We make sewer inspection equipment and sell it through dealers, who also service it.
We need a tethered, wheeled pipe inspection crawler with a camera head, to work from our existing cable reel.

1. Volume: 200 a year.
2. Bores: it runs in pipes from 200 mm bore upwards. Operators may change wheels between bores.
3. Camera height: set from the reel while the crawler is in the pipe. The camera's axis must come within 20 mm of the pipe's centre in every bore from 200 to 600 mm. Full travel takes 30 s at most.
4. View: unlimited turning about the pipe's axis, and at least 120 degrees to each side of straight ahead. HD picture with 10x optical zoom, its own light, and a second view for reversing.
5. Payload: 5 kg of extra equipment on top, which it can also raise.
6. Driving, on the largest wheels: 25 m/min on the level, 150 N of tether drag, and a 30 degree slope with the payload. It must turn on the spot.
7. If power or control fails on a slope, it must not run away.
8. Recovery: we pull it back by its tether with up to 1,000 N. All of that may come on one wheel caught on a ledge.
9. Access: through a 600 mm manhole opening. No longer than 900 mm with everything fitted, and no heavier than 35 kg, for two people.
10. Environment: IP68 at 10 m of water, grit and sewage, -20 to 55 degrees C.
11. Reel: 48 V d.c., 300 W continuous, 10 A peak. The tether has 12 cores and is 9 mm thick.
12. Dealers change wheels and the complete camera head with hand tools, without opening a sealed space.

---

**What a 200 mm bore leaves**

The smallest pipe sets the section and the 600 mm pipe sets the camera's travel. With the lift down, the top lies 107 mm above the axles. On 100 mm wheels, 192 mm wide over their centre washers, the axles run about 13.5 mm below the pipe's centre. The deck's top corners then reach a radius of 98 mm. The tightest points are the drive pins in the hubs, which clear the wall by about 0.4 mm.

Larger bores leave room for larger wheels, which step over more debris, so three sizes share the same axles: 100 mm, 130 mm, and pneumatic tyres of 230 mm that mount on the 130 mm wheels.

**Two long motors in a narrow hull**

The slope with payload asks (25 + 5) x 9.81 x sin 30 = 147 N. Turning on the spot asks more. With a friction of 0.7, 294 N of weight and wheels 126 mm ahead of and behind the centre, the scrub is 26 N m. Over a track of 294 mm that is 88 N a side, or 10 N m on 230 mm wheels. Each side is rated at 11 N m, with 22 N m at peak.

A 90 W motor with its 63:1 gearhead is 130 mm long and the hull is 86 mm wide, so a motor across each axle does not fit. Two motors lie lengthwise, and each turns its rear axle through a 2:1 bevel pair. Five 42-tooth spur gears of module 1.5 on each side carry the drive to the other axles. A chain would need a tensioner and would wrap the middle sprocket poorly. The gears need only a chamber 9.5 mm deep. The bevel pinions run in their own bearings, so the gearheads give torque only.

At 260 degrees a second the large wheels run at pi x 0.23 x 43.3 = 31 m/min.

**One wheel on a ledge**

1,000 N on a large wheel acts 86.5 mm outside the outer bearing, and the bearings are 21.5 mm apart. The inner bearing gets 4.0 kN and the outer 5.0 kN, which are the static ratings of a 16004 and a 6004. At the step to 15 mm the axle sees 1,000 x 80.5 / (pi x 15³ / 32) = 243 MPa, and 1,000 x 70.6 / 259 = 273 MPa through the key seat; notches about double both locally. 420 stainless carries that if tempered to a yield of 800 MPa, which the axle's material entry must still state.

One M6 screw holds the wheel, and four 6 mm pins drive the large one. At 3 N m the screw clamps with about 2.5 kN. Keeping the large wheel's adapter from tipping on its edge takes 61 N m / 25 mm = 2.4 kN, and the joint starts to gape on one side before that. Thread friction varies by more than this margin, so a higher torque or a larger screw has to be settled before release.

**Straight up from almost flat**

The camera needs height without a tall mast. A telescopic column with 200 mm of stroke would need several stages to stand upright in a 200 mm pipe, each with a sliding joint open to grit. A parallel arm 282 mm long would carry the camera back by 108 mm as it rises. Crossed arms pinned at the rear of both hull and deck, and sliding at the front, lift it vertically.

Their weak position is flat. With payload, about 108 N rests on arms that rise only 22.5 mm over 281 mm, so the nut needs 108 x 281 / 22.5 = 1,350 N. A 600 N gas spring acts 25.1 mm from the arms' pivot and gives 600 x 25.1 / 281 = 54 N of lift, which halves this to about 680 N. The drive is rated at 1,000 N. Its Tr12x2 screw has a lead angle of 3.3 degrees and holds without a brake. The nut travels 108 mm at 4.5 mm/s, so the lift takes 24 s.

Near the top the same arms multiply force. 1,000 N on the nut would press on a pipe's crown with 1,280 N. The controller therefore lowers the motor's current limit with height, to 250 N at the nut, or 320 N at the crown plus the gas spring's share.

**A head that rolls and tilts**

Pan over tilt would need a second stage around the camera. Roll about the pipe's axis, then tilt across it, reaches the whole wall with two small drives. A slip ring makes roll endless, and tilt goes 135 degrees each way to a stop pin.

Both axes use the same 246:1 gearmotor of 0.3 N m. Roll multiplies it by 52/16 to about 0.9 N m after losses, tilt by 76/16 to about 1.2 N m. The head is nearly balanced, so seal friction is the main load. Slip clutches at 1.6 and 2.1 N m protect the teeth from knocks.

**Keeping 10 m of water out**

Hull, deck and head are separate dry spaces filled with gas, each with a valve that opens at 0.7 bar. Water presses with 1 bar. Each axle has two back-to-back lip seals made for 5 bar, on a hardened sleeve. The other shafts have twin-lip seals, and the lids have cord seals.

**Made in hundreds**

Two hundred a year does not repay casting tools for some thirty different aluminium parts, so these are milled or turned from 6061-T6. Bearing seats that must line up within one part are cut in one set-up, and pockets have corner radii that a cutter can reach. Arms, rails and guides are laser-cut 304, with reamed pivots. Shafts and bushes are turned. Gears are hobbed from 16MnCr5 and case-hardened. The small tyres are natural rubber bonded to turned hubs.

Motors, bevel gears, lead screw, gas spring, slip ring, cameras, lamps, connectors and pneumatic tyres are bought.

**Leads across moving joints**

The tether ends in a potted block that swings up 80 degrees, so it can still rise up the shaft once the crawler stands on the floor. A coiled lead takes power to the deck. A 6 mm lead returns to the hull between the arms and folds into a tray in the hull's lid. The pod's leads leave through a hollow trunnion and make one loop, which opens and closes with the tilt.

**Assembly and service**

The axles with their gears go into the hull first, then the drive unit from above, the idler gears, the covers, and last the axle seals. The scissor is built up with its rails and screwed to the lid. The deck is pinned to the arms, and the gas spring is hooked in with the lift at its top. The finished head plugs in from below, led by two dowels, and two M5 screws hold it.

**Check against the brief**

- 200 mm bore: fits by 0.4 mm on paper; to be tested. The pins drive nothing on 100 mm wheels and must be left out there, which leaves about 1 mm. It needs six 100 mm wheels. The crawler carries two, and the other four are to be supplied with it as a kit, which isn't in the model yet.
- Camera height: met, with wheels to suit the bore. The axis is 14 mm above centre at 200 mm, and reaches the centre at 600 mm. The 230 mm wheels keep within 20 mm only from about 430 mm bore; below that the smaller ones are fitted. 24 s of the 30 allowed.
- View: met; endless roll, 135 degrees each way against 120, 10x HD zoom, rear camera. Light: to be tested.
- Payload 5 kg: to be tested, with about 680 N before friction on a nut rated at 1,000 N. Four M4 threads hold the equipment, 319 mm apart along the deck and 40 mm across, in its solid ends before and behind the lid. They are sunk flush, as the deck's top corners clear a 200 mm pipe by only 2 mm.
- Speed: met, 31 m/min against 25, with 48 V at the crawler. Tether drag and slope: the rated pull is 2 x 11 / 0.115 = 191 N, enough for either alone. Both at once ask 297 N, which only the peak torque covers, for a short time. The wheels slip before that: at a friction of 0.7 they grip with 0.7 x 294 x cos 30 = 178 N on a flat floor, so the two together are missed. More weight can't mend this within 35 kg; before release we ask the buyer whether the full drag must also be pulled up such a slope. Grip on wet pipe is to be tested. Turning: 10 of 11 N m at 25 kg plus payload; at 28 kg it takes 11.2 N m and draws on the peak torque of 22 N m, so it is met for short turns.
- Power failure: relays short the motors, so the crawler creeps instead of running away. It does not hold still. To be tested.
- Recovery: to be tested. The axle bearings are at their static ratings, without margin, and the wheel screw's clamping isn't shown to be enough. Stronger or wider-spaced bearings must be worked out along with the screw.
- Access: met if it is lowered end-on; 778 of 900 mm long, and 371 x 230 mm across, a diagonal of 437 mm in an opening of 600. Mass: estimated at 25 to 28 kg, to be weighed.
- IP68 at 10 m, with grit and sewage: to be tested. The twin-lip seals still need a pressure rating for 1 bar, in case the gas is lost.
- Temperature: partly missed. The pod's lamps are expected to give full light up to 35 degrees and about a third at 55, because the camera must stay below 70. The lamps dim from 64, which is 29 above a pipe of 35 but only 9 above one of 55, so full light at 55 needs about three times the cooling surface. Whether a third will do in pipes that hot is for the buyer to say; if not, pod and fork must first be redesigned for it. Running at -20, with stiff grease and seals, is to be tested.
- Supply: the peak is 7.6 + 1.25 + 0.7 + 0.25 = 9.8 A for wheels, the deck's 12 V converter, lift and the hull's own 12 V converter. That is just under the limit, so it is to be tested. Continuous load is about 2 x 11 x 4.54 / 0.6 + 60 + 34 + 12 = 270 W for the same four, if the drive train is 60% efficient; to be tested. The tether's voltage drop is not in these sums; we must ask the buyer for its length and core resistance.
- Wheel and head changes: met for the head, with two screws. Each wheel has one screw, but the wheel also clamps the sleeve that the axle seals run on. That sleeve must be left in place when the wheel comes off, and only its O-ring and the seals then hold it. To be tested; if it shifts, it needs a retainer of its own.

One trade-off and one hazard remain. On 130 or 230 mm wheels the middle pair hangs clear of a flat floor and helps only over crests. And the crawler must not be snatched up by its deck: with the rollers at mid-slot, a steady lift puts about 57 N on each 4 x 3 mm strip over the rail's 128 mm slot, or 57 x 128 / 8 / 8 = 114 MPa, and a jerk could bend soft 304, which yields at about 210 MPa. People will take hold there all the same, so the rails are cut from 304 cold-rolled to a yield of 350 MPa, three times that stress. At 28 kg, 6 of them above the arms, and with the lift down, the hull then pulls on the lift nut's two M3 screws with (216 + 54) x 281 / 22.5 = 3,370 N, or about 335 MPa. It also bends the crosshead round the nut with 1,685 x 22.5 / (3.8 x 14² / 6) = 305 MPa, too much for 304 even without a jerk. Screws and crosshead are therefore of 420 stainless, hardened and tempered to a yield of 800 MPa, 2.4 and 2.6 times those stresses; the crosshead's material entry must still state this too. That steel is magnetic, so the magnet that trips the lift's limit switches stands in an open notch; in a close-fitting hole the steel would draw off much of its field. Whether the nut's bronze flange and the thrust bearings stand this pull, and a jerk, is still to be calculated.

design.py (build123d, millimetres) builds the pieces and their assembly, and ends with product, the parts list, where each made piece names the folder of its shop programs. Its other words: bodies: what moves as one, the first standing still; joins: how the copies of a body hold; joints: a tree, each at 0 in the pose drawn; stops: copies that meet at the end of a range; loops: pins that close a linkage; couples: gears, screws, belts and cables; rolls: how it runs on the floor; cables: drawn only; order: each copy with the way it comes from, and how far; show: about six seconds of the product at work; along: threaded on before the wire is fixed; yearly: how many are made in a year; spec: the ratings, loads, sizes and flows of such a product; drives: what moves each axis; tools: tool points with their payload. Part 1 of 5:

FILE: design.py
"""Tethered six-wheel sewer inspection crawler with a scissor lift and a roll-and-tilt camera head."""
from functools import cache
from math import acos, asin, atan, cos, degrees, hypot, pi, radians, sin, sqrt, tan

from build123d import *


# x points forward, y to the left. Hull sizes count from the middle axle.
AXLE_HEIGHT = 115
AXLE_PITCH = 126
AXLES = (-AXLE_PITCH, 0, AXLE_PITCH)
IDLERS = (-AXLE_PITCH / 2, AXLE_PITCH / 2)
HULL_REAR, HULL_NOSE = -170, 174
HULL_HALF, HULL_TOP, NOSE_CHAMFER = 43, 38, 1.5
NOSE_RECESS, NOSE_RECESS_HALF = 140, 22  # takes the head mount when the lift is down
BAY_REAR, BAY_FRONT, BAY_HALF, BAY_FLOOR = -156, 127, 33.5, -29  # motor bay; the tail screws' holes end blind in its rear wall
COVER_FACE, CHAMBER_FLOOR, BOSS_END, BOSS_R = 55, 52.5, 76.5, 24.5  # gear chamber and bearing bosses
COVER_SCREWS = [(k * AXLE_PITCH / 4, z) for k in (-3, -1, 1, 3) for z in (-32, 32)] + [(x, z) for x in (-160, 160) for z in (-29, 29)]
COVER_DOWELS = [(-165.5, 0), (166, 0)]
LID_TOP, LID_UNDER = 41, 31
LID_SCREWS = [(x, y) for x in (-140, -78, -16, 46, 108) for y in (-39.5, 39.5)] + [(x, y) for x in (-164.5, 133.5) for y in (-16, 16)]
HULL_BOARD_AT, HULL_BOARD = (62, 0, 27), (110, 60)  # hangs under the lid, with 2 mm over its relays' pins
HULL_BOARD_HOLES = [(x, y) for x in (-50, 50) for y in (-25.5, 25.5)]
DRIVE_SOCKETS = {"lead": (-50, -10), "right motor": (30, 18), "left motor": (30, -18)}
HULL_GLAND, HULL_BOARD_NOTCH = (27, -19), 9  # the lift's lead passes the board in a notch
LEAD_TRAY, LEAD_TRAY_DEPTH = (-118, -62, -24, 24), 4.5  # the lift's lead folds into it, under the gas spring's rod
SPRING_GUTTER = (-106, 118, -10, 10)  # the gas spring lies here when the lift is down; it ends over the lid's spigot
HULL_VALVE = (-22.5, 29)

# Wheel drive: 63:1 gearhead, 2:1 bevel pair, and a greased spur train to the three axles of a side
MODULE, TEETH, GEAR_FROM, GEAR_TO = 1.5, 42, 43.7, 51.7
BEVEL_TEETH, PINION_TEETH, BEVEL_FACE = 30, 15, 7.5
MOTOR_Y, MOTOR_D, MOTOR_LENGTH = 16.5, 32, 130
MOTORS = [(-MOTOR_Y, 0), (MOTOR_Y, 0)]
PINION_FACE, BULKHEAD_REAR, BULKHEAD_FRONT = -100, -70, -62
PINION_PAD, PINION_TOP, PINION_HALF = -21, 20, BAY_HALF - 0.1
PINION_BEARINGS, PINION_END = (26, 49), 60  # from the bevel pair's apex
PINION_SCREWS, KEEPER_SCREWS = [(-85, 0), (-74.5, 0)], [(0, -6.5), (0, 6.5)]
BULKHEAD_SCREWS, BULKHEAD_DOWELS = [(y, z) for y in (-29, 29) for z in (-15.5, 15.5)], [(-8, -15.5), (8, 15.5)]
MOTOR_BOLT_R = 13
AXLE_D, JOURNAL_D, SEAL_SLEEVE_D, KEY_W, GEAR_KEY_W = 15, 20, 20, 5, 6  # keys and keyways to DIN 6885
# 1000 N on one large wheel puts 4 kN on the inner bearing and 5 kN on the outer, their static ratings, and 245 MPa into the hardened axle
INNER_BEARING, OUTER_BEARING, AXLE_SEAT_D, AXLE_RELIEF_D = 16004, 6004, 42, 36
INNER_BEARING_AT, OUTER_BEARING_AT, SEAL_SLEEVE_AT, AXLE_SEAL_AT, AXLE_SEAL_W = 35, 54.5, 66.5, 68.3, 4
HUB_SEAT_AT, AXLE_END, AXLE_FILLET = 77, 92, 0.8
GEAR_KEY, HUB_KEY, BEVEL_KEY, PINION_KEY = (48.15, 10), (85, 14), (26.8, 12), (49.5, 14)  # middle, length; at 22 N m the axles' keys bear 95 MPa at most
PINION_KEY_W = 3  # the gearhead's own key, one size over the standard's for its shaft
COLLAR_AT, COLLAR_R = 53.3, 12
CLIP_AT = 17

# Wheels, measured outward from the centre plane
WHEEL_IN, WHEEL_OUT, HUB_FACE, HUB_BOSS, HUB_BOSS_R = 63, 95, 86, 92.5, 12
RIBBED_HUB_R, RIBBED_R, RIBS = 46, 65, 24
MIDDLE_HUB_R, MIDDLE_R, LUGS = 29, 50, 12
DOG_R, DOG_D, DOG_SUNK, DOG_HEIGHT = 17, 6, 8, 8  # four pins drive the large wheel; set on their tips, it is out of its screw's reach
ADAPTER_R, ADAPTER_FLOOR, WHEEL_WASHER_T = 26, 101, 3.5
TRACK_HALF = 147
TYRE_R, TYRE_PITCHES = 115, 44  # bought tyres; the tread has square blocks
BEAD_R, BEAD_HALF, FLANGE_R, RIM_HALF = 50.8, 28, 60, 33  # 4 inch rim
SPOKES, SPOKE_W, RIM_BOLT_R, RIM_WEB = 9, 3, 32, 5
VALVE_ANGLE, VALVE_R, STEM_Z, TUBE_WALL = 100, 33, 3.3, 1.2

# Scissor lift
ARM_LENGTH, ARM_W, ARM_T, ARM_BOSS_R = 282, 20, 4, 17
ARM_ANGLE, ARM_CENTRE = 37, (ARM_LENGTH / 2, 0)
OUTER_PINS, INNER_PINS = [(0, 0), (ARM_LENGTH, 0)], [(0, 0), ARM_CENTRE, (ARM_LENGTH, 0)]
FOLDED_RISE, STROKE = 22.5, 200
PIVOT_X, PIN_LINE = -133, 56
INNER_ARM_Y, OUTER_ARM_Y, PLATE_Y, PLATE_T, ARM_PLAY = 27.5, 32.5, 37.5, 3, 0.2
PIN_D, BUSH_D, SLOT_W, SLOT_REAR, SLOT_FRONT = 10, 13, 12, 33, 161  # lifted by its deck, the crawler puts 110 MPa into the strips along the slots, so the rails' 304 is cold-rolled to a yield of 350 MPa
PIN_R = (PIN_D - 0.07) / 2  # a bush's bore closes by 0.03 as it is pressed in
SPAN, RISE = ARM_LENGTH * cos(radians(ARM_ANGLE)), ARM_LENGTH * sin(radians(ARM_ANGLE))
SLIDER_X = PIVOT_X + SPAN
SLIDE_RANGE = [sqrt(ARM_LENGTH**2 - rise**2) - SPAN for rise in (FOLDED_RISE + STROKE, FOLDED_RISE)]
RAIL_REAR, RAIL_FRONT, RAIL_TOP, RAIL_TAB_W, RAIL_TAB_Y = -156, 177, 66, 20, 15
RAIL_TABS, RAIL_SCREW_Y = (-146, 48, 74, 122), 21  # clear of the lift's lead
RAIL_GAP = 1.5  # as the lift folds, rear bracket and spring anchor pass the base rails with more room than the scissor's side play
TIE_AT, BRIDGE_SCREWS, SPRING_PIN = 14, [(17, 0), (36, 0)], (40, -22)  # along and across the arms
BRIDGE_KNEES, BRIDGE_W, BRIDGE_LEG_W, BRIDGE_CHEEK = [(17, -8), (27, -18)], 11, 9, 18.5  # folded, its leg lies between the tie rod and the lift housing
SPRING_EYE = (119, -25)

# Upper housing: heights count from the line of the upper pins
DECK_REAR, DECK_FRONT, DECK_UNDER, DECK_FLOOR, DECK_SEAT, DECK_TOP = -156, 184, 10.5, 13, 21, 28.5
DECK_CHAMFER = 9
PAYLOAD_POINTS = [(x, y) for x in (-151, 168) for y in (-20, 20)]  # M4 threads for extra equipment, before and behind the lid
TOP_LID_REAR, TOP_LID_FRONT = -146, 160
TOP_LID_SCREWS = [(-132 + 92.5 * k, y) for k in range(4) for y in (-28.7, 28.7)]
ROOM = (-140, 154, -23, 23)  # dry room
GUIDE_SCREWS, GUIDE_FOOT, DECK_LUG_Z = [(x, 7) for x in (-149, -12, 176)], -11.5, 2.5
DECK_BOARD_AT, DECK_BOARD = (94, 0, 16.5), (116, 44)
DECK_BOARD_HOLES = [(x, y) for x in (-39, 45) for y in (-18, 18)]
DECK_BOARD_NOTCH = (40, 6)  # the front leads dive through it
CONVERTER_AT = (-15, -13)  # over a pad that leads its heat into the floor
DECK_SOCKETS = {"tether": (-53, -12), "lead": (-53, 5), "video link": (-34, -9), "lift motor": (-39, 6), "rear lamps": (-28, -17.5), "flood lamps": (34, 15), "head": (34, -6)}
WIRE_WAY_Z, WIRE_WAY_D, REAR_WAYS = 16, 6, (-19, 0, 14)  # each is lined with a sleeve
TUB_REAR, TUB_FRONT, TUB_HALF, TUB_BOTTOM = -109.5, 30, 24.5, -13  # lift drive
TUB_WAIST, TUB_TAIL_HALF = -80, 17.5  # behind its screws it narrows, to lie between the spring bridge's cheeks
TUB_SCREWS = [(x, y) for x in (-74, -30, 23) for y in (-16.5, 16.5)]
TUB_DOWELS = [(-52, -16.5), (-52, 16.5)]
TUB_GLAND = (11, 17.5)
LIFT_MOTOR_FACE, LIFT_PLATE_FRONT, LIFT_PLATE_TOP, LIFT_MOTOR_BOLT_R = -16, -9, 10.3, 8.5
LIFT_MOTOR_D, LIFT_MOTOR_LENGTH, LIFT_SHAFT_FLATS, DOG_W = 22, 87, 4.5, 3
LIFT_PLATE_SCREWS = [((LIFT_MOTOR_FACE + LIFT_PLATE_FRONT) / 2, y) for y in (-15.5, 15.5)]
THRUST_WALL, THRUST_W, COUPLING_SCREW_X = 16, 5.5, 6.5  # the coupling is a collar between two thrust bearings
LEAD_D, LEAD, LEAD_START, LEAD_SHOULDER, LEAD_END = 12, 2, 3.8, 15.8, 160.5
NUT_D, NUT_FLANGE, NUT_SCREWS, WIPER = 15, 3.9, [(-12, 0), (12, 0)], (13.6, 2)
NUT_FLOAT, NUT_SHOULDER = 0.6, 4  # the nut floats on two shoulder screws, so that the rollers alone carry the crosshead
MAGNET_Y = 19  # trips a Hall switch through the floor some 5 mm before each end, and the encoder counts the rest
REAR_FACE, REAR_PANEL = -184, -183.5
REAR_LIP = REAR_PANEL + 1.5  # the panes go in from inside, against this lip
REAR_SCREWS = [(-27.5, 23), (27.5, 23), (-33, -6), (33, -6)]
REAR_CAMERA, REAR_LAMPS, REAR_SOCKET, REAR_VALVE = (16, 7), [(-3, 13), (-3, 1)], (-28, 7), (-167, 6)
BRACKET_FACE = 50
BRACKET_RELIEF = (RAIL_REAR - 3, RAIL_REAR + 16, -35, -9)  # in its back; folded, the right rail's corner lies in it

# Lamp housing
LAMP_SEAM, LAMP_FACE, LAMP_HALF, ARCH_R = 200, 206, 58.5, 32
LAMPS = [(46, -79.5), (46, -18.5), (21.5, 7.5), (-21.5, 7.5), (-46, -18.5), (-46, -79.5)]
LAMP_PLATE_SCREWS = [(0, 23.5)] + [(s * y, z) for s in (-1, 1) for y, z in ((42, 5.5), (54.5, -30), (54.5, -66), (35, -91))]
LAMP_HOUSING_SCREWS = [(s * y, z) for s in (-1, 1) for y, z in ((9.5, 24), (33, 15))]
LAMP_SEAT, LAMP_WAY_FLOOR, LAMP_WAY_W = 189, 187, 4.2  # the wires' channel runs on under each lamp
FLUTES, FLUTE_D, FLUTE_DEPTH, FLUTE_LENGTH = (-18, -35, -52, -69), 10, 1.5, 13

# Head: heights count from the roll axis
HEAD_DROP = 51
MOUNT_TAIL, MOUNT_REAR, MOUNT_FRONT, MOUNT_HALF, MOUNT_TOP = 154.5, 162, DECK_FRONT - 0.3, 21, HEAD_DROP + DECK_UNDER
MOUNT_SCREWS, MOUNT_WAY = [(177, -15.5), (177, 15.5)], (171, 0)
MOUNT_DOWELS, MOUNT_DOWEL_OUT = [(166, 14), (166, -14)], 10  # they lead the head home, 5 mm before plug and socket meet
CONNECTOR_D, CONNECTOR_FLANGE, CONNECTOR_SCREWS = 9, 1.5, [(0, -9.2), (0, 9.2)]  # each half has a pilot, and two screws that clock it
HEAD_PLUG_SUNK, HEAD_PLUG_OUT, HEAD_SOCKET_SEAT, HEAD_SOCKET_DEPTH = 2, 7, 8.5, 16
ANCHOR_SCREWS, ANCHOR_FOOT = [(167, -31.5), (167, 31.5)], -24
BASE_R, BASE_REAR, SPIGOT_R, SPIGOT_END, BASE_SCREW_X = 30.5, 186.5, 28, 202, 192.5
BASE_MOUTH_R, BASE_MOUTH_END = 28.5, 194.6  # the O-ring passes the screw holes free, and enters its bore over a 20 degree cone
BASE_SEAL_R, BASE_SEAL_FROM, BASE_SEAL_TO = 26.8, 197.5, 199.6
HEAD_MODULE, HEAD_PINION, ROLL_TEETH, TILT_TEETH = 0.5, 16, 52, 76
ROLL_MOTOR_Z = -HEAD_MODULE * (HEAD_PINION + ROLL_TEETH) / 2
HEAD_MOTOR_BOLT_R, ROLL_PLATE_BOLT_R, CLUTCH_BOLT_R, SPINDLE_BOLT_R = 6, 20, 11, 21.3
HEAD_MOTOR_D, HEAD_MOTOR_LENGTH, HEAD_MOTOR_WALL, MOTOR_BOSS_END = 17, 48, 4, 151.5
PINION_SHANK_D, PINION_SHANK_AT, HEAD_PINION_AT, HEAD_PINION_END = 5, 1.7, 5.5, 8.5  # from the motor's face; a bush in the gearhead's pilot hole carries the shank
ROLL_BEARINGS, SPINDLE_END, SPINDLE_SCREW_X, SPINDLE_BORE, ROLL_SEAL_D = (213, 226), 244, 241.8, 13, 35
ROLL_SEAL_AT = 235.5  # the seal's land begins with a 30 degree cone, as those of the tilt seals do
# A disc spring presses each large head gear on a greased flange, so that a knock slips it: roll at 1.6 N m, tilt at 2.1 N m
ROLL_GEAR_FROM, ROLL_GEAR_TO, ROLL_HUB_D, TILT_HUB_D, CLUTCH_SPRING = 207.7, 211, 11, 14, 1
SLIP_RING_REAR, SLIP_RING_FRONT, SLIP_RING_END = 178.5, 204.5, 212.5
FORK_REAR, FORK_ROOT, FORK_TIP, FORK_TOP = 224, 271, 347, 34
CHEEK_IN, CHEEK_OUT, FORK_COVER_FACE, CAP_FACE = 27, 36, 48, 370
FORK_FINS = (12.5, 17.5, 22.5)
FORK_VALVE, CROSS_WAY = (252, 0), (248.5, 0)
TILT_X = 320
TILT_IDLER_X = TILT_X - HEAD_MODULE * TILT_TEETH
TILT_MOTOR_X = TILT_IDLER_X - HEAD_MODULE * (TILT_TEETH + HEAD_PINION) / 2
TILT_MOTOR_FACE, TILT_GEAR_FROM, TILT_GEAR_TO, TILT_RANGE, STOP_R, STOP_D = CHEEK_OUT - HEAD_MOTOR_WALL, 37.5, 40.9, 135, 16, 3
STOP_PIN_AT = TILT_GEAR_FROM - 6.1
TILT_FLANGE_D, TILT_GEAR_STEP = 27, 0.5  # beyond the clutch's flange the tilt gear is stepped back from the stop pin
FORK_COVER_SCREWS, FORK_FLUSH_SCREW, FORK_COVER_BLEND = [(x, z) for x in (232, 286, 340) for z in (-25.5, 25.5)], (230, 0), 8
CAP_SCREWS, CAP_WAY, CAP_LAMP_Y, CAP_PORT_X = [(39.5, -20.5), (39.5, 20.5)], (42, 0), 38, 353
CAP_RIBS, CAP_SEAM = (351, 355.5, 360), 363.5
CAP_LAMP_SEAT, CAP_BOSS_END, CAP_GLASS_SEAT, CAP_GLASS_W, CAP_GLASS_T = 356.5, 365.35, 365.5, 17.4, 1.5  # the frame holds the glass on an O-ring, clear of the boss
HEAD_BOARD_AT, HEAD_BOARD = (285, 37.5, 0), (46, 36)
HEAD_BOARD_HOLES, REGULATOR_AT = [(-11, 14), (19, -14)], (-4, 13.5)
HEAD_SOCKETS = {"slip ring": (-20, -4.5), "tilt motor": (-6, -13), "right lamps": (-20, 10), "left lamps": (20, 12.3), "pod": (20, -2.2)}
POD_R, POD_HALF, POD_CHAMFER, POD_SEAM, POD_FACE = 48, 26, 10, 30, 45
POD_GROOVES, POD_STEP_R, POD_STEP = (-12, -6, 0, 6, 12), 42, 1
BEZEL_SCREWS, BEZEL_SCREW_X = [(y, z) for y in (-9, 9) for z in (-33.2, 33.2)], 32
POD_LAMP_Y, POD_LAMP_Z, POD_WIRE_Z, POD_LAMP_X = 4.2, 23.3, 21.2, 32.2
POD_LAMPS = [(y, z) for y in (-POD_LAMP_Y, POD_LAMP_Y) for z in (-POD_LAMP_Z, POD_LAMP_Z)]
POD_LASERS, LASER_X = [(-16, 0), (16, 0)], 32.3  # behind the flat window, so that their beams stay parallel
LENS_SEAT, LENS_FROM, LENS_TO, LENS_HALF = 36, 17, 29.7, 16.5
LENS_SCREWS, LENS_SHOULDER = [(-13.3, 22.8), (13.3, 22.8)], 3  # shoulder screws seat on the bezel, so the lens bears only its O-ring, 4 MPa under their heads
WINDOW_T, WINDOW_BOND, WINDOW_SEAT = 2, 0.5, POD_FACE - 3  # at the valves' 0.7 bar the bond bears 0.04 MPa
POD_ROOM_HALF, POD_ROOM_TOP = 19.5, 23.2
POD_FLOOR, CAMERA_REAR, CAMERA_HALF, CAMERA_TOP = -28, -26, 16, 18
CAMERA_SCREWS = [(-13.3, 15.3), (13.3, -15.3)]
HEATER_WAY = [(7.5, 8), (10, 19)]  # takes the window heater's lead past the camera
TILT_BEARING, TRUNNION_PILOT_D, TRUNNION_CONE = 6803, 15, 1.8  # each trunnion seats on the floor of its pilot's bore
RIGHT_SEAT, RIGHT_WALL, RIGHT_WALL_END, PILOT_SEAL_AT = 21, 16.5, 9, 22.8
TRUNNION_SCREWS, TRUNNION_SCREW_Y, TRUNNION_DOWEL = [(-2.7, 0), (2.7, 0)], 36.7, (0, 4)  # the dowel takes the tilt's torque
LEFT_SEAT, TRUNNION_NECK, TRUNNION_FROM, TRUNNION_END, TRUNNION_PITCH = 24.4, 23, 19.6, 38.5, 0.75
NECK_BORE_D, NECK_LEAD_IN, NECK_LEAD_ANGLE = 10.2, 0.7, 20  # the left trunnion's O-ring enters its bore over a cone that is wider than the ring

# Bumper, tail loop and tether
BUMPER_D, BUMPER_Z, BUMPER_ROOT, BUMPER_HALF, BUMPER_FRONT, BUMPER_BEND_R = 8, -33, 29.5, 54, 370, 12
BUMPER_SCREWS = [(BUMPER_ROOT, -7.5), (BUMPER_ROOT, 18.5)]
LOOP_D, LOOP_HALF, LOOP_PIVOT, LOOP_BEND_R = 8, 57, (92, 60), 20
LOOP_KNEE, LOOP_DROP, LOOP_SLOPE, LOOP_REAR = -194, 42, 33, -400
LOOP_REST, LOOP_SWING, BLOCK_SWING = (-148, 52), 117.7, 80  # both swing up when the crawler is lowered into a shaft
TAIL_PIN, TAIL_FACE, TAIL_EAR_Y, PLUNGER_Y = (-200, 5), -184, 9, 27
TAIL_KNOB, LANYARD_SCREW = 18, (-177, 5)
TAIL_HALF, TAIL_SCREWS = 35, [(-26, -14.5), (0, -14.5), (26, -14.5), (0, 14.5)]
BLOCK_REAR, BLOCK_FRONT, BLOCK_HALF, BLOCK_TOP, SLEEVE_LENGTH, GUARD_LENGTH = -66, -22, 15, 20, 40, 76  # from the tail pin
BLOCK_SCREWS = [(x, z) for x in (-61, -27) for z in (-15.5, 15.5)]
BLOCK_GLAND = (-41, 0)

PITCH = {2: 0.4, 2.5: 0.45, 3: 0.5, 4: 0.7, 5: 0.8, 6: 1, 8: 1.25}
CLEARANCE = {3: 3.4, 4: 4.5, 5: 5.5}
TIGHT = 0.02  # dowel holes are reamed this much under size, and the seats of pressed outer rings half as much
JOURNAL = 0.01  # shafts are this much over size in a pressed inner ring
SLIP = 0.01  # play of a bearing's other ring: only one ring of each is pressed
SQUEEZE = 0.22  # of a seal's cord
BOARD_T = 1.6


# Outlines and features
class Arc(tuple):
    """(u, v, radius): a profile goes on to this point along an arc."""


def rect(u0, u1, v0, v1, radius=0):
    return outline([(u0, v0, radius), (u1, v0, radius), (u1, v1, radius), (u0, v1, radius)])


def outline(corners):
    """A polygon; a third number rounds that corner."""
    with BuildSketch() as sketch:
        with BuildLine():
            Polyline([c[:2] for c in corners], close=True)
        make_face()
        for u, v, radius in (c for c in corners if len(c) > 2 and c[2]):
            fillet(sketch.vertices().sort_by_distance((u, v, 0))[0], radius)
    return upright(sketch.sketch)


def clipped(corners):
    """A polygon; a third number chamfers that corner."""
    return outline(cut_corners(corners))


def cut_corners(corners):
    points = []
    for before, p, after in zip([corners[-1], *corners], corners, [*corners[1:], corners[0]]):
        if len(p) > 2 and not isinstance(p, Arc):
            points += [tuple(Vector(p[:2]) + (Vector(q[:2]) - Vector(p[:2])).normalized() * p[2])[:2] for q in (before, after)]
        else:
            points.append(p)
    return points


def upright(sketch):
    return Sketch([f if f.normal_at().Z > 0 else -f for f in sketch.faces()])


def both_sides(half):
    """The corners of an outline that is symmetric about v."""
    return [*half, *[(-c[0], *c[1:]) for c in reversed(half)]]


def discs(centres, d):
    with BuildSketch() as sketch:
        with Locations(*centres):
            Circle(d / 2)
    return sketch.sketch


def link(a, b, width):
    """A bar with round ends from a to b."""
    with BuildSketch() as sketch:
        SlotCenterPoint(((a[0] + b[0]) / 2, (a[1] + b[1]) / 2), b, width)
    return sketch.sketch


def blended(radius, *shapes):
    """Outlines run together, with the notches between them rounded."""
    with BuildSketch() as sketch:
        add(shapes)
        rim = sketch.face().outer_wire().order_edges()
        fillet([sketch.vertices().sort_by_distance(a @ 1)[0] for a, b in zip(rim, [*rim[1:], rim[0]]) if (a % 1).dot(b % 0) < 0.999], radius)
    return sketch.sketch


def grown(shape, by):
    return upright(Face(shape.face().outer_wire().offset_2d(by)))


def circle_of(radius, count, start=0, centre=(0, 0)):
    return [(centre[0] + radius * cos(radians(start + k * 360 / count)), centre[1] + radius * sin(radians(start + k * 360 / count))) for k in range(count)]


def moved(points, centre):
    return [(u + centre[0], v + centre[1]) for u, v in points]


def across(axis, level):
    """The sketch plane square to an axis: (y, z) on X, (x, z) on Y, (x, y) on Z."""
    return {"X": Plane.YZ.offset(level), "Y": Plane.XZ.offset(-level), "Z": Plane.XY.offset(level)}[axis]


def facing(way, level, points=((0, 0),)):
    """Places on a face, each with its z along way."""
    plane, out = across(way[1], level), Vector([int(way[0] + "1") * (way[1] == a) for a in "XYZ"])
    return [Plane(plane.from_local_coords(p), x_dir=plane.x_dir, z_dir=out).location for p in points]


def pad(shape, axis, start, end, mode=Mode.ADD):
    extrude(across(axis, min(start, end)) * shape, abs(end - start), dir=[axis == a for a in "XYZ"], mode=mode)


def pocket(shape, axis, start, end):
    pad(shape, axis, start, end, Mode.SUBTRACT)


def trim(shape, axis, start, end):
    pad(shape, axis, start, end, Mode.INTERSECT)


def round_body(profile, arc=360):
    """A profile (r, z) turned about z; a third number chamfers that corner."""
    points = cut_corners(profile)
    with BuildPart() as body:
        with BuildSketch(Plane.XZ):
            with BuildLine():
                for a, b in zip(points, [*points[1:], points[0]]):
                    RadiusArc(a[:2], b[:2], b[2]) if isinstance(b, Arc) else Line(a[:2], b[:2])
            make_face()
        revolve(axis=Axis.Z, revolution_arc=arc)
    return body.part


def turned(profile, places=(Location(),), mode=Mode.ADD):
    body = round_body(profile)
    add([at * body for at in places], mode=mode)


def drill(places, *steps, lead=0, point=180):
    """Stepped holes, (diameter, depth) from the mouth inward; lead chamfers the mouth, point is the drill's angle."""
    profile, top = [(0, 0)], 0
    for d, depth in steps:
        profile += [(d / 2 + lead, 0), (d / 2, -lead), (d / 2, -depth)] if lead and not top else [(d / 2, -top), (d / 2, -depth)]
        top = depth
    turned([*profile, (0, -top - d / 2 * tan(radians(90 - point / 2)))], places, Mode.SUBTRACT)


def tap(places, size, depth):
    """Blind threads; the core hole goes two pitches deeper."""
    drill(places, (size, depth), (size - PITCH[size], depth + 2 * PITCH[size]))


def countersink(places, size, depth):
    """For ISO 10642 heads."""
    drill(places, (CLEARANCE[size], depth), lead=(2.24 * size - CLEARANCE[size]) / 2)


def groove(line, cord, way, level):
    """A seal's groove along a line, in the face that looks along way."""
    pocket(grown(line, 0.7 * cord) - grown(line, -0.7 * cord), way[1], level, level - int(way[0] + "1") * cord * (1 - SQUEEZE))


def keyway(bore, start, end):
    pocket(rect(0, bore / 2 + 2.3, -KEY_W / 2, KEY_W / 2), "Z", start, end)


def key_seat(shaft, width, middle, length):
    """For a square-ended key: the cutter's round corners lie beyond its ends."""
    pocket(rect(-width / 2, width / 2, middle - length / 2 - 1.6, middle + length / 2 + 1.6, 1.6), "X", key_floor(shaft, width), shaft)


def key_floor(shaft, width):
    return (shaft - width - 1) / 2


def flank(module, teeth, backlash):
    """Radius and half the tooth's angle, from the root to the tip of a 20 degree involute."""
    pitch_r = module * teeth / 2
    base_r, root_r, tip_r = pitch_r * cos(radians(20)), pitch_r - 1.25 * module, pitch_r + module
    half = lambda r: (pi * module / 2 - backlash) / (2 * pitch_r) + tan(radians(20)) - radians(20) - tan(a := acos(min(base_r / r, 1))) + a
    return [(r, half(r)) for r in ([root_r] if root_r < base_r else []) + [max(root_r, base_r), pitch_r, tip_r]]


def gear_outline(module, teeth):
    side = flank(module, teeth, backlash(module))
    (root_r, root), (tip_r, tip) = side[0], side[-1]
    at = lambda r, a: (r * cos(a), r * sin(a))
    with BuildLine() as tooth:
        for way in (-1, 1):
            points = [at(r, way * half) for r, half in side]
            ThreePointArc(*points[-3:])
            if len(points) > 3:
                Line(*points[:2])
        ThreePointArc(at(tip_r, -tip), at(tip_r, 0), at(tip_r, tip))
        ThreePointArc(at(root_r, root), at(root_r, pi / teeth), at(root_r, 2 * pi / teeth - root))
    return upright(Face(Wire([edge.rotate(Axis.Z, k * 360 / teeth) for k in range(teeth) for edge in tooth.edges()])))


def cut_teeth(module, teeth, start, end):
    pocket(discs([(0, 0)], module * (teeth + 4)) - gear_outline(module, teeth), "Z", start, end)


def backlash(module):
    return 0.03 + 0.06 * module


def tip_radius(module, teeth):
    return module * (teeth + 2) / 2


def wire_path(corners, radius):
    with BuildLine() as path:
        FilletPolyline(corners, radius=radius)
    return path.wire()


# Standard parts
CAP_HEAD = {2: (3.8, 1.5), 2.5: (4.5, 2), 3: (5.5, 2.5), 4: (7, 3), 5: (8.5, 4), 6: (10, 5)}  # head, key
LOW_KEY = {2.5: 1.5, 3: 2, 4: 2.5, 5: 3, 6: 4}


@cache
def make_screw(name):
    standard, size = name.split(" M")
    d, length = map(float, size.split("x"))
    shank = [(0, -length), (d / 2, -length, d / 10)]
    with BuildPart() as screw:
        if standard in ("ISO4762", "DIN7984"):
            top, key = (d, CAP_HEAD[d][1]) if standard == "ISO4762" else (0.7 * d, LOW_KEY[d])
            turned([*shank, (d / 2, 0), (CAP_HEAD[d][0] / 2, 0), (CAP_HEAD[d][0] / 2, top, d / 10), (0, top)])
        elif standard == "ISO7380":
            top, key = 0.55 * d, LOW_KEY[d]
            turned([*shank, (d / 2, 0), (0.95 * d, 0), (0.95 * d, 0.08 * d), Arc((0.39 * d, top, -1.1 * d)), (0, top)])
        elif standard == "ISO10642":
            top, key = 0, LOW_KEY[d]
            turned([*shank, (d / 2, -0.62 * d), (1.12 * d, 0), (0, 0)])
        else:
            top, key = 0, d / 2
            turned([*shank, (d / 2, 0), (0, 0)])
        with BuildSketch(Plane.XY.offset(top)):
            RegularPolygon(key / 2, 6, major_radius=False)
        extrude(amount=-0.45 * d, mode=Mode.SUBTRACT)
    return screw.part


@cache
def make_shoulder_screw(d, length, size, thread_length, head_d, head):
    """Its shoulder seats on z = 0."""
    with BuildPart() as screw:
        turned([(0, -thread_length), (size / 2, -thread_length, size / 10), (size / 2, 0), (d / 2 - 0.02, 0), (d / 2 - 0.02, length), (head_d / 2, length), (head_d / 2, length + head, 0.3), (0, length + head)])
        with BuildSketch(Plane.XY.offset(length + head)):
            RegularPolygon(d / 4, 6, major_radius=False)
        extrude(amount=-d / 2, mode=Mode.SUBTRACT)
    return screw.part


@cache
def make_ring(bore, outside, width):
    """Washers, spacers and thrust bearings."""
    with BuildPart() as ring:
        turned([(bore / 2, 0), (outside / 2, 0), (outside / 2, width), (bore / 2, width)])
    return ring.part


@cache
def make_disc(d, height):
    """Glasses and magnets."""
    with BuildPart() as disc:
        pad(discs([(0, 0)], d), "Z", 0, height)
    return disc.part


@cache
def make_dowel(d, length):
    with BuildPart() as dowel:
        turned([(0, 0), (d / 2, 0, d / 10), (d / 2, length, d / 10), (0, length)])
    return dowel.part


BEARINGS = {6004: (20, 42, 12), 16004: (20, 42, 8), 6902: (15, 28, 7), 6901: (12, 24, 6), 6802: (15, 24, 5), 6803: (17, 26, 5), 6806: (30, 42, 7), 688: (8, 16, 5)}


@cache
def make_bearing_ring(number, inner):
    bore, outside, width = BEARINGS[number]
    race, lip = (bore + 0.32 * (outside - bore)) / 2, (outside - 0.28 * (outside - bore)) / 2
    with BuildPart() as ring:
        if inner:
            turned([(bore / 2, 0, 0.3), (race, 0), (race, width), (bore / 2, width, 0.3)])
        else:
            turned([(race + 0.1, 0.3), (lip, 0.3), (lip, 0), (outside / 2, 0, 0.3), (outside / 2, width, 0.3), (lip, width), (lip, width - 0.3), (race + 0.1, width - 0.3)])
    return ring.part


@cache
def make_lip_seal(shaft, outside, width):
    """DIN 3760 form A, used back to back; the lip is drawn as it lies on the shaft."""
    r, wall = shaft / 2, (outside - shaft) / 8
    with BuildPart() as seal:
        turned([(r + 0.3, 0), (outside / 2, 0, 0.3), (outside / 2, width), (outside / 2 - wall, width), (outside / 2 - wall, wall), (r + 1.5 * wall, wall),
                (r + 1.5 * wall, 0.85 * width), (r - 0.04, 0.85 * width), (r - 0.04, 0.55 * width), (r + 0.3, 0.4 * width)])
    return seal.part


@cache
def make_twin_lip_seal(shaft, outside, width):
    """One lip keeps the gas in, the other the water out."""
    r, wall = shaft / 2, (outside - shaft) / 8
    half = [(r + 0.3, 0.4 * width), (r - 0.04, 0.3 * width), (r - 0.04, 0.1 * width), (r + 1.5 * wall, 0.1 * width), (r + 1.5 * wall, 0.4 * width),
            (outside / 2 - wall, 0.4 * width), (outside / 2 - wall, 0), (outside / 2, 0)]
    with BuildPart() as seal:
        turned([*half, *[(u, width - z) for u, z in reversed(half)]])
    return seal.part


@cache
def make_o_ring(bore, cord):
    with BuildPart() as ring:
        Torus((bore + cord) / 2, cord / 2)
    return ring.part


def make_cord_seal(line, cord, way, level):
    """An O-ring as it lies in its groove."""
    path = (across(way[1], level - int(way[0] + "1") * cord * (1 - SQUEEZE) / 2) * line).face().outer_wire()
    with BuildPart() as seal:
        with BuildSketch(Plane(path @ 0, z_dir=path % 0)):
            Circle(cord / 2)
        sweep(path=path)
    return seal.part


@cache
def make_key(length, width=KEY_W):
    """Form B, with square ends."""
    with BuildPart() as key:
        pad(rect(-width / 2, width / 2, -length / 2, length / 2), "X", 0, width)
    return key.part


def make_pinion_key():
    """Form A, with round ends."""
    run = (PINION_KEY[1] - PINION_KEY_W) / 2
    with BuildPart() as key:
        pad(link((0, -run), (0, run), PINION_KEY_W), "X", 0, PINION_KEY_W)
    return key.part


def make_e_clip():
    with BuildPart() as clip:
        pad(discs([(0, 0)], 23) - discs([(0, 0)], 12) - rect(-12, 0, -5.2, 5.2), "Z", 0, 1.3)
    return clip.part


def make_circlip(groove_d, width, lug):
    """DIN 471, as it lies in its groove."""
    eyes = [(groove_d / 2 + lug / 2, y) for y in (-2, 2)]
    with BuildPart() as clip:
        pad(discs([(-0.3, 0)], groove_d + 2 * width - 0.6) + rect(0, groove_d / 2 + lug, -3.6, 3.6, 1) - discs([(0, 0)], groove_d) - rect(0, groove_d, -0.5, 0.5) - discs(eyes, 1.5), "Z", 0, 1)
    return clip.part


def make_disc_spring(bore, outside):
    """DIN 2093, 0.8 thick, pressed three quarters flat; its rim is drawn 0.15 into the gear."""
    with BuildPart() as spring:
        turned([(bore / 2, CLUTCH_SPRING - 0.8), (outside / 2, -0.15), (outside / 2, 0.65), (bore / 2, CLUTCH_SPRING)])
    return spring.part


def make_purge_screw():
    """M4, with a slotted pan head on an O-ring."""
    with BuildPart() as screw:
        turned([(0, -4), (2, -4, 0.4), (2, 0), (3.8, 0), (3.8, 1.4), Arc((1.5, 2.4, -5)), (0, 2.4)])
        pocket(rect(-4, 4, -0.5, 0.5), "Z", 1.3, 2.4)
    return screw.part


def make_fill_valve():
    """M8 fill and relief valve under a hexagon cap."""
    with BuildPart() as valve:
        turned([(0, -6), (4, -6, 0.6), (4, 0), (6.5, 0), (6.5, 1), (0, 1)])
        with BuildSketch(Plane.XY.offset(1)):
            RegularPolygon(5.5, 6, major_radius=False)
        extrude(amount=4)
    return valve.part


def make_head_valve():
    """M8 fill and relief valve under a fluted cap, with the pressure lamp."""
    with BuildPart() as valve:
        turned([(0, -6), (4, -6, 0.6), (4, 0), (10.5, 0), (10.5, 2), (9.5, 2), (9.5, 3), (10.5, 3), (10.5, 8, 1), (0, 8)])
        pocket(discs(circle_of(11.3, 10), 4), "Z", 3, 8)
    return valve.part


def make_elbow():
    """Sealed banjo cable entry with a hollow M8 screw; the lead leaves toward -x."""
    with BuildPart() as elbow:
        turned([(0, -6), (4, -6, 0.6), (4, 0), (6, 0), (6, 12, 1), (0, 12)])
        pad(discs([(0, 6)], 11), "X", -18, 0)
        drill(facing("-X", -18, [(0, 6)]), (6, 12))
        drill(facing("-Z", -6), (5, 9))
    return elbow.part


@cache
def make_lamp(d, height):
    """An LED on its metal-core board, under a reflector."""
    with BuildPart() as lamp:
        turned([(0, 0), (d / 2, 0), (d / 2, height), (d / 2 - 0.5, height), (d / 5, 2), (d / 8, 2), (d / 12, 2.8), (0, 2.8)])
    return lamp.part


PINION_KEY_AT = Rot(0, 0, 90) * Pos(2.2, 0, PINION_KEY[0])


def make_motor_case(d, length, pilot, shaft, bolts, size):
    """Gearhead, motor and encoder behind the mounting face z = 0."""
    r = d / 2
    with BuildPart() as case:
        turned([(0, -length), (r - 1, -length, 0.5), (r - 1, -0.9 * length), (r, -0.9 * length), (r, -0.41 * length), (r - 0.5, -0.41 * length), (r - 0.5, -0.4 * length),
                (r, -0.4 * length), (r, 0, 0.3), (pilot / 2, 0), (pilot / 2, 1.5, 0.3), (shaft / 2 + 0.05, 1.5), (shaft / 2 + 0.05, -shaft), (shaft / 2 + 1.05, -shaft), (shaft / 2 + 1.05, -2 * shaft), (0, -2 * shaft)])
        drill(facing("+Z", 0, bolts), (size, 2.5 * size))
    return case.part


def make_motor_shaft(d, length, flat=0):
    with BuildPart() as shaft:
        turned([(0, -2 * d + 0.05), (d / 2 + 1, -2 * d + 0.05), (d / 2 + 1, -d - 0.05), (d / 2, -d - 0.05), (d / 2, length, 0.3), (0, length)])
        if flat:
            pocket(rect(d / 2 - flat, d, -d, d), "Z", 1.6, length)
    return shaft.part


def make_keyed_motor_shaft():
    """Seen from its pinion: z counts from the bevel pair's apex, and the key lies on +y."""
    with BuildPart() as shaft:
        add(Pos(0, 0, BULKHEAD_FRONT - AXLES[0]) * Rot(180, 0, 0) * make_motor_shaft(8, 22))
        add(PINION_KEY_AT * make_pinion_key(), mode=Mode.SUBTRACT)
    return shaft.part


# Hull
@cache
def chamber_seal():
    return blended(9, discs([(x, 0) for x in AXLES + IDLERS], 71.6))


def bay_seal():
    return rect(BAY_REAR - 1.9, BAY_FRONT + 1.9, -BAY_HALF - 1.9, BAY_HALF + 1.9, 12.4)


def make_hull():
    with BuildPart() as hull:
        pad(outline([(HULL_REAR, -HULL_TOP), (HULL_NOSE - 6, -HULL_TOP), (HULL_NOSE, 6 - HULL_TOP), (HULL_NOSE, HULL_TOP - NOSE_CHAMFER), (HULL_NOSE - NOSE_CHAMFER, HULL_TOP), (HULL_REAR, HULL_TOP)]), "Y", -HULL_HALF, HULL_HALF)
        for side in (-1, 1):
            pocket(outline([(HULL_NOSE - NOSE_CHAMFER, side * NOSE_RECESS_HALF), (HULL_NOSE, side * NOSE_RECESS_HALF), (HULL_NOSE, side * (NOSE_RECESS_HALF + NOSE_CHAMFER))]), "Z", -HULL_TOP, HULL_TOP)
        pocket(rect(NOSE_RECESS, HULL_NOSE + 20, -NOSE_RECESS_HALF, NOSE_RECESS_HALF, 8.5), "Z", -HULL_TOP + 7, HULL_TOP)
        pocket(rect(NOSE_RECESS + 9, HULL_NOSE + 20, -NOSE_RECESS_HALF, NOSE_RECESS_HALF, 8.5), "Z", -HULL_TOP, 0)
        pocket(rect(BAY_REAR, BAY_FRONT, -BAY_HALF, BAY_HALF, 10.5), "Z", BAY_FLOOR, HULL_TOP)
        pad(rect(PINION_FACE - 4, BULKHEAD_REAR, -15, 15), "Z", BAY_FLOOR, PINION_PAD)
        pad(rect(PINION_FACE - 4, PINION_FACE, -15, 15), "Z", PINION_PAD, PINION_PAD + 3)  # this stop sets the bevel pairs' mesh
        tap(facing("+Z", PINION_PAD, PINION_SCREWS), 6, 10.5)
        groove(bay_seal(), 1.5, "+Z", HULL_TOP)
        tap(facing("+Z", HULL_TOP, LID_SCREWS), 3, 8)
        seat = HULL_HALF - INNER_BEARING_AT
        for way, y in (("+Y", HULL_HALF), ("-Y", -HULL_HALF)):
            drill(facing(way, y, [(AXLES[0], 0)]), (AXLE_SEAT_D + SLIP, seat), (AXLE_RELIEF_D, 10), lead=0.5)
            drill(facing(way, y, [(x, 0) for x in AXLES[1:]]), (AXLE_SEAT_D + SLIP, seat), (AXLE_RELIEF_D, seat + 0.4), lead=0.5)
            drill(facing(way, y, [(x, 0) for x in IDLERS]), (12, 10), lead=0.5)
            drill(facing(way, y, COVER_DOWELS), (4 - TIGHT, 6), (3.8, 7), lead=0.3)
            tap(facing(way, y, COVER_SCREWS), 4, 6.7)
        tap(facing("+X", HULL_NOSE, both_sides(BUMPER_SCREWS)), 5, 9.5)
        tap(facing("-X", HULL_REAR, TAIL_SCREWS), 5, 9.3)
        drill(facing("-X", HULL_REAR, [HULL_VALVE]), (8, BAY_REAR - HULL_REAR + 2))
    return hull.part


def make_gear_cover():
    """Either side's cover; it holds the outer bearings and the axle seals."""
    edge = HULL_TOP - 0.2
    with BuildPart() as cover:
        pad(outline([(HULL_REAR, -edge), (HULL_NOSE - 6, -edge), (HULL_NOSE, 6 - edge), (HULL_NOSE, edge - 6), (HULL_NOSE - 6, edge), (HULL_REAR, edge)]), "Y", HULL_HALF, COVER_FACE)
        pocket(outline([(HULL_NOSE - 5, COVER_FACE), (HULL_NOSE, COVER_FACE - 5), (HULL_NOSE, COVER_FACE)]), "Z", -HULL_TOP, HULL_TOP)
        turned([(0, COVER_FACE), (28, COVER_FACE), (28, WHEEL_IN - 2, 1), (BOSS_R, WHEEL_IN - 2), (BOSS_R, BOSS_END, 1), (0, BOSS_END)], facing("+Y", 0, [(x, 0) for x in AXLES]))
        pocket(grown(chamber_seal(), -2) - discs([(x, 0) for x in IDLERS], 15.5), "Y", HULL_HALF, CHAMBER_FLOOR)
        pocket(discs([(x, 0) for x in IDLERS], 15.5), "Y", HULL_HALF, GEAR_TO + 0.2)  # pads that keep the idlers on their pins
        groove(chamber_seal(), 1.5, "-Y", HULL_HALF)
        seat = SEAL_SLEEVE_AT + 0.15 - CHAMBER_FLOOR  # with the axle's end float
        drill(facing("-Y", CHAMBER_FLOOR, [(x, 0) for x in AXLES]), (AXLE_SEAT_D + SLIP, seat), (AXLE_RELIEF_D, seat + 0.4), (SEAL_SLEEVE_D + 2, 20), lead=0.5)
        drill(facing("+Y", BOSS_END, [(x, 0) for x in AXLES]), (30, BOSS_END - AXLE_SEAL_AT), lead=0.5)
        drill(facing("+Y", COVER_FACE, COVER_SCREWS), (7.5, 3.5), (4.5, 12))
        drill(facing("-Y", HULL_HALF, COVER_DOWELS[:1]), (4.02, 5), (3.8, 6), lead=0.3)
        pocket(Pos(COVER_DOWELS[1]) * link((-0.4, 0), (0.4, 0), 4.04), "Y", HULL_HALF, HULL_HALF + 5)  # the second dowel only clocks the cover
    return cover.part


def rail_screws():
    return [(x, y) for y in (-RAIL_SCREW_Y, RAIL_SCREW_Y) for x in RAIL_TABS]


def make_hull_lid():
    bosses = moved(HULL_BOARD_HOLES, HULL_BOARD_AT)
    with BuildPart() as lid:
        pad(rect(HULL_REAR, NOSE_RECESS - 1, -HULL_HALF - 1, HULL_HALF + 1, 3), "Z", HULL_TOP, LID_TOP)
        pad(rect(BAY_REAR + 0.2, BAY_FRONT - 0.2, 0.2 - BAY_HALF, BAY_HALF - 0.2, 10.5), "Z", LID_UNDER, HULL_TOP)
        pad(discs(bosses, 7), "Z", HULL_BOARD_AT[2], LID_UNDER)
        pocket(rect(*SPRING_GUTTER, 6), "Z", LID_TOP - 2.5, LID_TOP)
        pocket(rect(*LEAD_TRAY, 12), "Z", LID_TOP - LEAD_TRAY_DEPTH, LID_TOP)
        countersink(facing("+Z", LID_TOP, LID_SCREWS), 3, 3)
        tap(facing("+Z", LID_TOP, rail_screws()), 4, 6.7)
        tap(facing("-Z", HULL_BOARD_AT[2], bosses), 3, 7.5)
        drill(facing("+Z", LID_TOP, [HULL_GLAND]), (8, LID_TOP - LID_UNDER))
    return lid.part


def drive_motor_screws():
    return [p for y in (-MOTOR_Y, MOTOR_Y) for p in circle_of(MOTOR_BOLT_R, 4, 45, (y, 0))]

def make_pinion_housing():
    """Carries each bevel pinion in two bearings, so that the gearheads give torque only; it is screwed down from above"""
    length = BULKHEAD_REAR - PINION_FACE
    with BuildPart() as housing:
        pad(rect(-PINION_HALF, PINION_HALF, PINION_PAD, PINION_TOP, 1), "X", PINION_FACE, BULKHEAD_REAR)
        drill(facing("-X", PINION_FACE, MOTORS), (28 + SLIP, 7.05), (24 + SLIP, length), lead=0.3)
        tap(facing("-X", PINION_FACE, KEEPER_SCREWS), 5, 9.2)
        tap(facing("+X", BULKHEAD_REAR, BULKHEAD_SCREWS), 4, 9.2)
        drill(facing("+X", BULKHEAD_REAR, BULKHEAD_DOWELS), (3 - TIGHT, 5), (2.8, 6), lead=0.3)
        drill(facing("+Z", PINION_TOP, PINION_SCREWS), (6.6, PINION_TOP - PINION_PAD))
    return housing.part


def make_bulkhead():
    """Carries both drive motors, dowelled to the pinion housing"""
    with BuildPart() as bulkhead:
        pad(rect(-PINION_HALF, PINION_HALF, 0.5 - PINION_TOP, PINION_TOP - 0.5, 1), "X", BULKHEAD_REAR, BULKHEAD_FRONT)
        drill(facing("+X", BULKHEAD_FRONT, MOTORS), (17.05, 8), lead=0.5)
        drill(facing("+X", BULKHEAD_FRONT, BULKHEAD_SCREWS), (4.5, 8))
        drill(facing("-X", BULKHEAD_REAR, BULKHEAD_DOWELS), (3.02, 8), lead=0.3)
        drill(facing("-X", BULKHEAD_REAR, drive_motor_screws()), (6, 3.2), (3.4, 8))
    return bulkhead.part


def make_axle(driven=False, keyed=True):
    """The rear axles reach into the motor bay and carry the bevel wheels."""
    r, seat = (JOURNAL_D + JOURNAL) / 2, (AXLE_D - 0.02) / 2
    inner_end = [(0, CLIP_AT - 2.5), (seat, CLIP_AT - 2.5, 0.5), (seat, CLIP_AT), (6, CLIP_AT), (6, CLIP_AT + 1.35), (seat, CLIP_AT + 1.35),
                 (seat, INNER_BEARING_AT - 0.4), Arc((seat + 0.4, INNER_BEARING_AT, 0.4))] if driven else [(0, INNER_BEARING_AT)]
    with BuildPart() as axle:
        turned([*inner_end, (r, INNER_BEARING_AT, 0.5), (r, COLLAR_AT), (COLLAR_R, COLLAR_AT, 0.3), (COLLAR_R, OUTER_BEARING_AT, 0.3), (r, OUTER_BEARING_AT), (r, SEAL_SLEEVE_AT, 0.3),
                (seat + AXLE_FILLET, SEAL_SLEEVE_AT), Arc((seat, SEAL_SLEEVE_AT + AXLE_FILLET, AXLE_FILLET)), (seat, AXLE_END, 0.5), (0, AXLE_END)])
        tap(facing("+Z", AXLE_END), 6, 18)
        if keyed:
            key_seat(JOURNAL_D, GEAR_KEY_W, *GEAR_KEY)
            key_seat(AXLE_D, KEY_W, *HUB_KEY)
            if driven:
                key_seat(AXLE_D, KEY_W, *BEVEL_KEY)
    return axle.part


def make_drive_axle(keyed=True):
    return make_axle(True, keyed)


SLEEVE_RECESS = AXLE_FILLET + 2


def make_seal_sleeve():
    """The hardened, plunge-ground land of the axle seals; the wheel's screw clamps it, and an O-ring seals it on the axle"""
    bore, groove_r = AXLE_D / 2 + 0.02, AXLE_D / 2 + 1.15
    with BuildPart() as sleeve:
        turned([(groove_r, SEAL_SLEEVE_AT), (SEAL_SLEEVE_D / 2, SEAL_SLEEVE_AT, 0.3), (SEAL_SLEEVE_D / 2, HUB_SEAT_AT, 0.7), (bore, HUB_SEAT_AT), (bore, SEAL_SLEEVE_AT + SLEEVE_RECESS), (groove_r, SEAL_SLEEVE_AT + SLEEVE_RECESS)])
    return sleeve.part


def gear_keyway():
    """Its round corners keep it from cracking in the quench."""
    return rect(0, JOURNAL_D / 2 + 3, -GEAR_KEY_W / 2, GEAR_KEY_W / 2, 0.5)


def make_axle_gear(blank=False):
    r, tip = JOURNAL_D / 2 + 0.01, tip_radius(MODULE, TEETH)
    hub_from, hub_to, hub_r, blend = HULL_HALF + 0.03, COLLAR_AT - 0.03, 15, 0.6
    with BuildPart() as gear:
        turned([(r, hub_from, 0.5), (hub_r, hub_from), (hub_r, GEAR_FROM - blend), Arc((hub_r + blend, GEAR_FROM, blend)), (tip, GEAR_FROM),
                (tip, GEAR_TO), (hub_r + blend, GEAR_TO), Arc((hub_r, GEAR_TO + blend, blend)), (hub_r, hub_to), (r, hub_to, 0.5)])
        if not blank:
            cut_teeth(MODULE, TEETH, GEAR_FROM, GEAR_TO)
            pocket(gear_keyway(), "Z", hub_from, hub_to)
    return gear.part


def make_idler_gear(blank=False):
    tip = tip_radius(MODULE, TEETH)
    with BuildPart() as gear:
        turned([(10.5, GEAR_FROM), (tip, GEAR_FROM), (tip, GEAR_TO), (12 - TIGHT / 4, GEAR_TO, 0.5), (12 - TIGHT / 4, GEAR_TO - 6), (10.5, GEAR_TO - 6)])
        if not blank:
            cut_teeth(MODULE, TEETH, GEAR_FROM, GEAR_TO)
    return gear.part


def make_idler_pin():
    r = (BEARINGS[6901][0] - SLIP) / 2
    with BuildPart() as pin:
        turned([(0, 34), (6.015, 34, 0.5), (6.015, HULL_HALF), (7.8, HULL_HALF), (7.8, GEAR_TO - 6), (r, GEAR_TO - 6), (r, GEAR_TO, 0.5), (0, GEAR_TO)])
    return pin.part


def make_bevel_gear(teeth, mate, bore, hub_r, hub_end):
    """Straight bevel gear; the apex of its cones is the origin, a tooth lies on +x."""
    cone = atan(teeth / mate)
    reach = MODULE * hypot(teeth, mate) / 2
    toe, back_r = 1 - BEVEL_FACE / reach, reach * tan(cone)
    on_back = lambda r, k=1: (k * r * cos(cone), k * (reach / cos(cone) - r * sin(cone)))
    side = flank(MODULE, teeth / cos(cone), 2 * backlash(MODULE))
    root = side[0][0]
    side = [(root - 0.6, side[0][1]), *side[-3:]] if len(side) > 3 else [(root - 0.6, side[0][1]), *side]
    corners = [(r, -half) for r, half in side] + [(r, half) for r, half in reversed(side)]
    section = lambda k: Wire.make_polygon([(on_back(r * cos(half), k)[0], k * r * sin(half), on_back(r * cos(half), k)[1]) for r, half in corners])
    tooth, heel, front = Solid.make_loft([section(toe + 0.01), section(0.99)], True), on_back(root - 1.5), on_back(root - 1.5, toe)
    with BuildPart() as gear:
        turned([(bore / 2, front[1]), front, on_back(root, toe), on_back(root), heel, (hub_r, heel[1]), (hub_r, hub_end), (bore / 2, hub_end)])
        add([Rot(0, 0, k * 360 / teeth) * tooth for k in range(teeth)])
    return gear.part


def make_bevel_wheel():
    with BuildPart() as wheel:
        add(make_bevel_gear(BEVEL_TEETH, PINION_TEETH, AXLE_D + 0.02, 11.5, INNER_BEARING_AT - MOTOR_Y - 0.03))
        add(Pos(0, 0, CLIP_AT + 1.4 - MOTOR_Y) * make_ring(AXLE_D + 0.02, 24, 9))
        drill(facing("+Z", INNER_BEARING_AT - MOTOR_Y - 0.03), (AXLE_D + 0.02, 1), lead=0.5)
        keyway(AXLE_D, 0, 20)
    return wheel.part


def make_bevel_pinion():
    """In one with its ground shank, which takes the gearhead's shaft and key."""
    r, shoulder = (BEARINGS[6902][0] + JOURNAL) / 2, PINION_BEARINGS[0]
    with BuildPart() as pinion:
        add(make_bevel_gear(PINION_TEETH, BEVEL_TEETH, 0, 9, shoulder))
        turned([(0, shoulder), (r, shoulder), (r, PINION_END, 0.5), (0, PINION_END)])
        drill(facing("+Z", PINION_END), (8.05, 19), lead=0.5)
        pocket(rect(-PINION_KEY_W / 2, PINION_KEY_W / 2, 0, 5.4), "Z", PINION_END - 19, PINION_END)
    return pinion.part


# Wheels
def dog_places():
    return circle_of(DOG_R, 4, 45)


def make_hub(radius, rim, blank):
    """Its face lies in as far as the axle's key allows, so that the smallest wheels pass a 200 mm pipe."""
    boss_r = HUB_BOSS_R - 0.02
    with BuildPart() as hub:
        turned([(BOSS_R + 1, WHEEL_IN), (radius, WHEEL_IN), (radius, rim), (AXLE_D / 2, rim), (AXLE_D / 2, HUB_SEAT_AT, 0.5), (BOSS_R + 1, HUB_SEAT_AT)])
        if rim > HUB_FACE and not blank:
            pocket(discs([(0, 0)], 2 * ADAPTER_R + 0.6), "Z", HUB_FACE, rim)
        turned([(AXLE_D / 2, HUB_FACE), (boss_r, HUB_FACE), (boss_r, HUB_BOSS, 0.5), (AXLE_D / 2, HUB_BOSS)])
        if not blank:
            keyway(AXLE_D, WHEEL_IN, HUB_BOSS)
            drill(facing("+Z", HUB_FACE, dog_places()), (DOG_D - TIGHT, DOG_SUNK), (DOG_D - 0.2, HUB_FACE - HUB_SEAT_AT), lead=0.3)
    return hub.part


def make_ribbed_hub(blank=False):
    return make_hub(RIBBED_HUB_R, WHEEL_OUT, blank)


def make_middle_hub(blank=False):
    return make_hub(MIDDLE_HUB_R, HUB_FACE, blank)


def make_wheel_washer():
    """Takes a countersunk M6 screw, on a small wheel or in a large one."""
    with BuildPart() as washer:
        turned([(3.3, 0), (11, 0, 0.3), (11, WHEEL_WASHER_T, 1), (6.72, WHEEL_WASHER_T), (3.3, WHEEL_WASHER_T - 3.42)])
    return washer.part


def make_ribbed_tyre():
    with BuildPart() as tyre:
        turned([(RIBBED_HUB_R, WHEEL_IN), (RIBBED_R, WHEEL_IN), (RIBBED_R, WHEEL_IN + 7), Arc((RIBBED_R - 8, WHEEL_OUT, -50)), (RIBBED_HUB_R, WHEEL_OUT)])
        gap = link((RIBBED_R - 9, 0), (RIBBED_R + 5, 0), 7)
        pocket(Sketch([(Rot(0, 0, k * 360 / RIBS) * gap).face() for k in range(RIBS)]), "Z", WHEEL_IN + 6, WHEEL_OUT)
    return tyre.part


def make_middle_tyre():
    dome = lambda less: [(MIDDLE_HUB_R, WHEEL_IN), (MIDDLE_R - less, WHEEL_IN), (MIDDLE_R - less, WHEEL_IN + 10), Arc((MIDDLE_HUB_R + 8 - less, HUB_FACE, -25)), (MIDDLE_HUB_R, HUB_FACE)]
    cell = outline([(36, 0, 1), (43.5, -7.5, 1), (49, 0, 1), (43.5, 7.5, 1)]) - discs([(43, 0)], 4)
    notch = Rot(0, 0, 180 / LUGS) * outline([(46, 0, 1), (52, -8), (52, 8)])
    with BuildPart() as tyre:
        turned(dome(0))
        pocket(Sketch([(Rot(0, 0, k * 360 / LUGS) * s).face() for k in range(LUGS) for s in (cell, notch)]), "Z", WHEEL_IN + 3, HUB_FACE)
        turned(dome(3.5))
    return tyre.part


def rim_bolts():
    return circle_of(RIM_BOLT_R, 3, 60)


def flange_holes():
    """Two between each pair of rim bolts."""
    return circle_of(RIM_BOLT_R, 3, 100) + circle_of(RIM_BOLT_R, 3, 140)


def make_adapter(blank=False):
    face, pilot = TRACK_HALF - RIM_WEB, HUB_BOSS_R + 0.02
    with BuildPart() as adapter:
        turned([(pilot, HUB_FACE, 0.5), (ADAPTER_R, HUB_FACE, 1), (ADAPTER_R, face - 11), (40, face - 11, 1), (40, face, 0.5), (18.97, face), (18.97, TRACK_HALF + 5, 0.5), (16, TRACK_HALF + 5, 0.5),
                (16, ADAPTER_FLOOR), (3.3, ADAPTER_FLOOR), (3.3, HUB_BOSS + 0.5), (pilot, HUB_BOSS + 0.5)])
        if not blank:
            drill(facing("-Z", HUB_FACE, dog_places()), (DOG_D + 0.2, DOG_HEIGHT + 0.5), lead=0.5)
            drill(facing("+Z", face, rim_bolts() + flange_holes()), (6, 11))
    return adapter.part
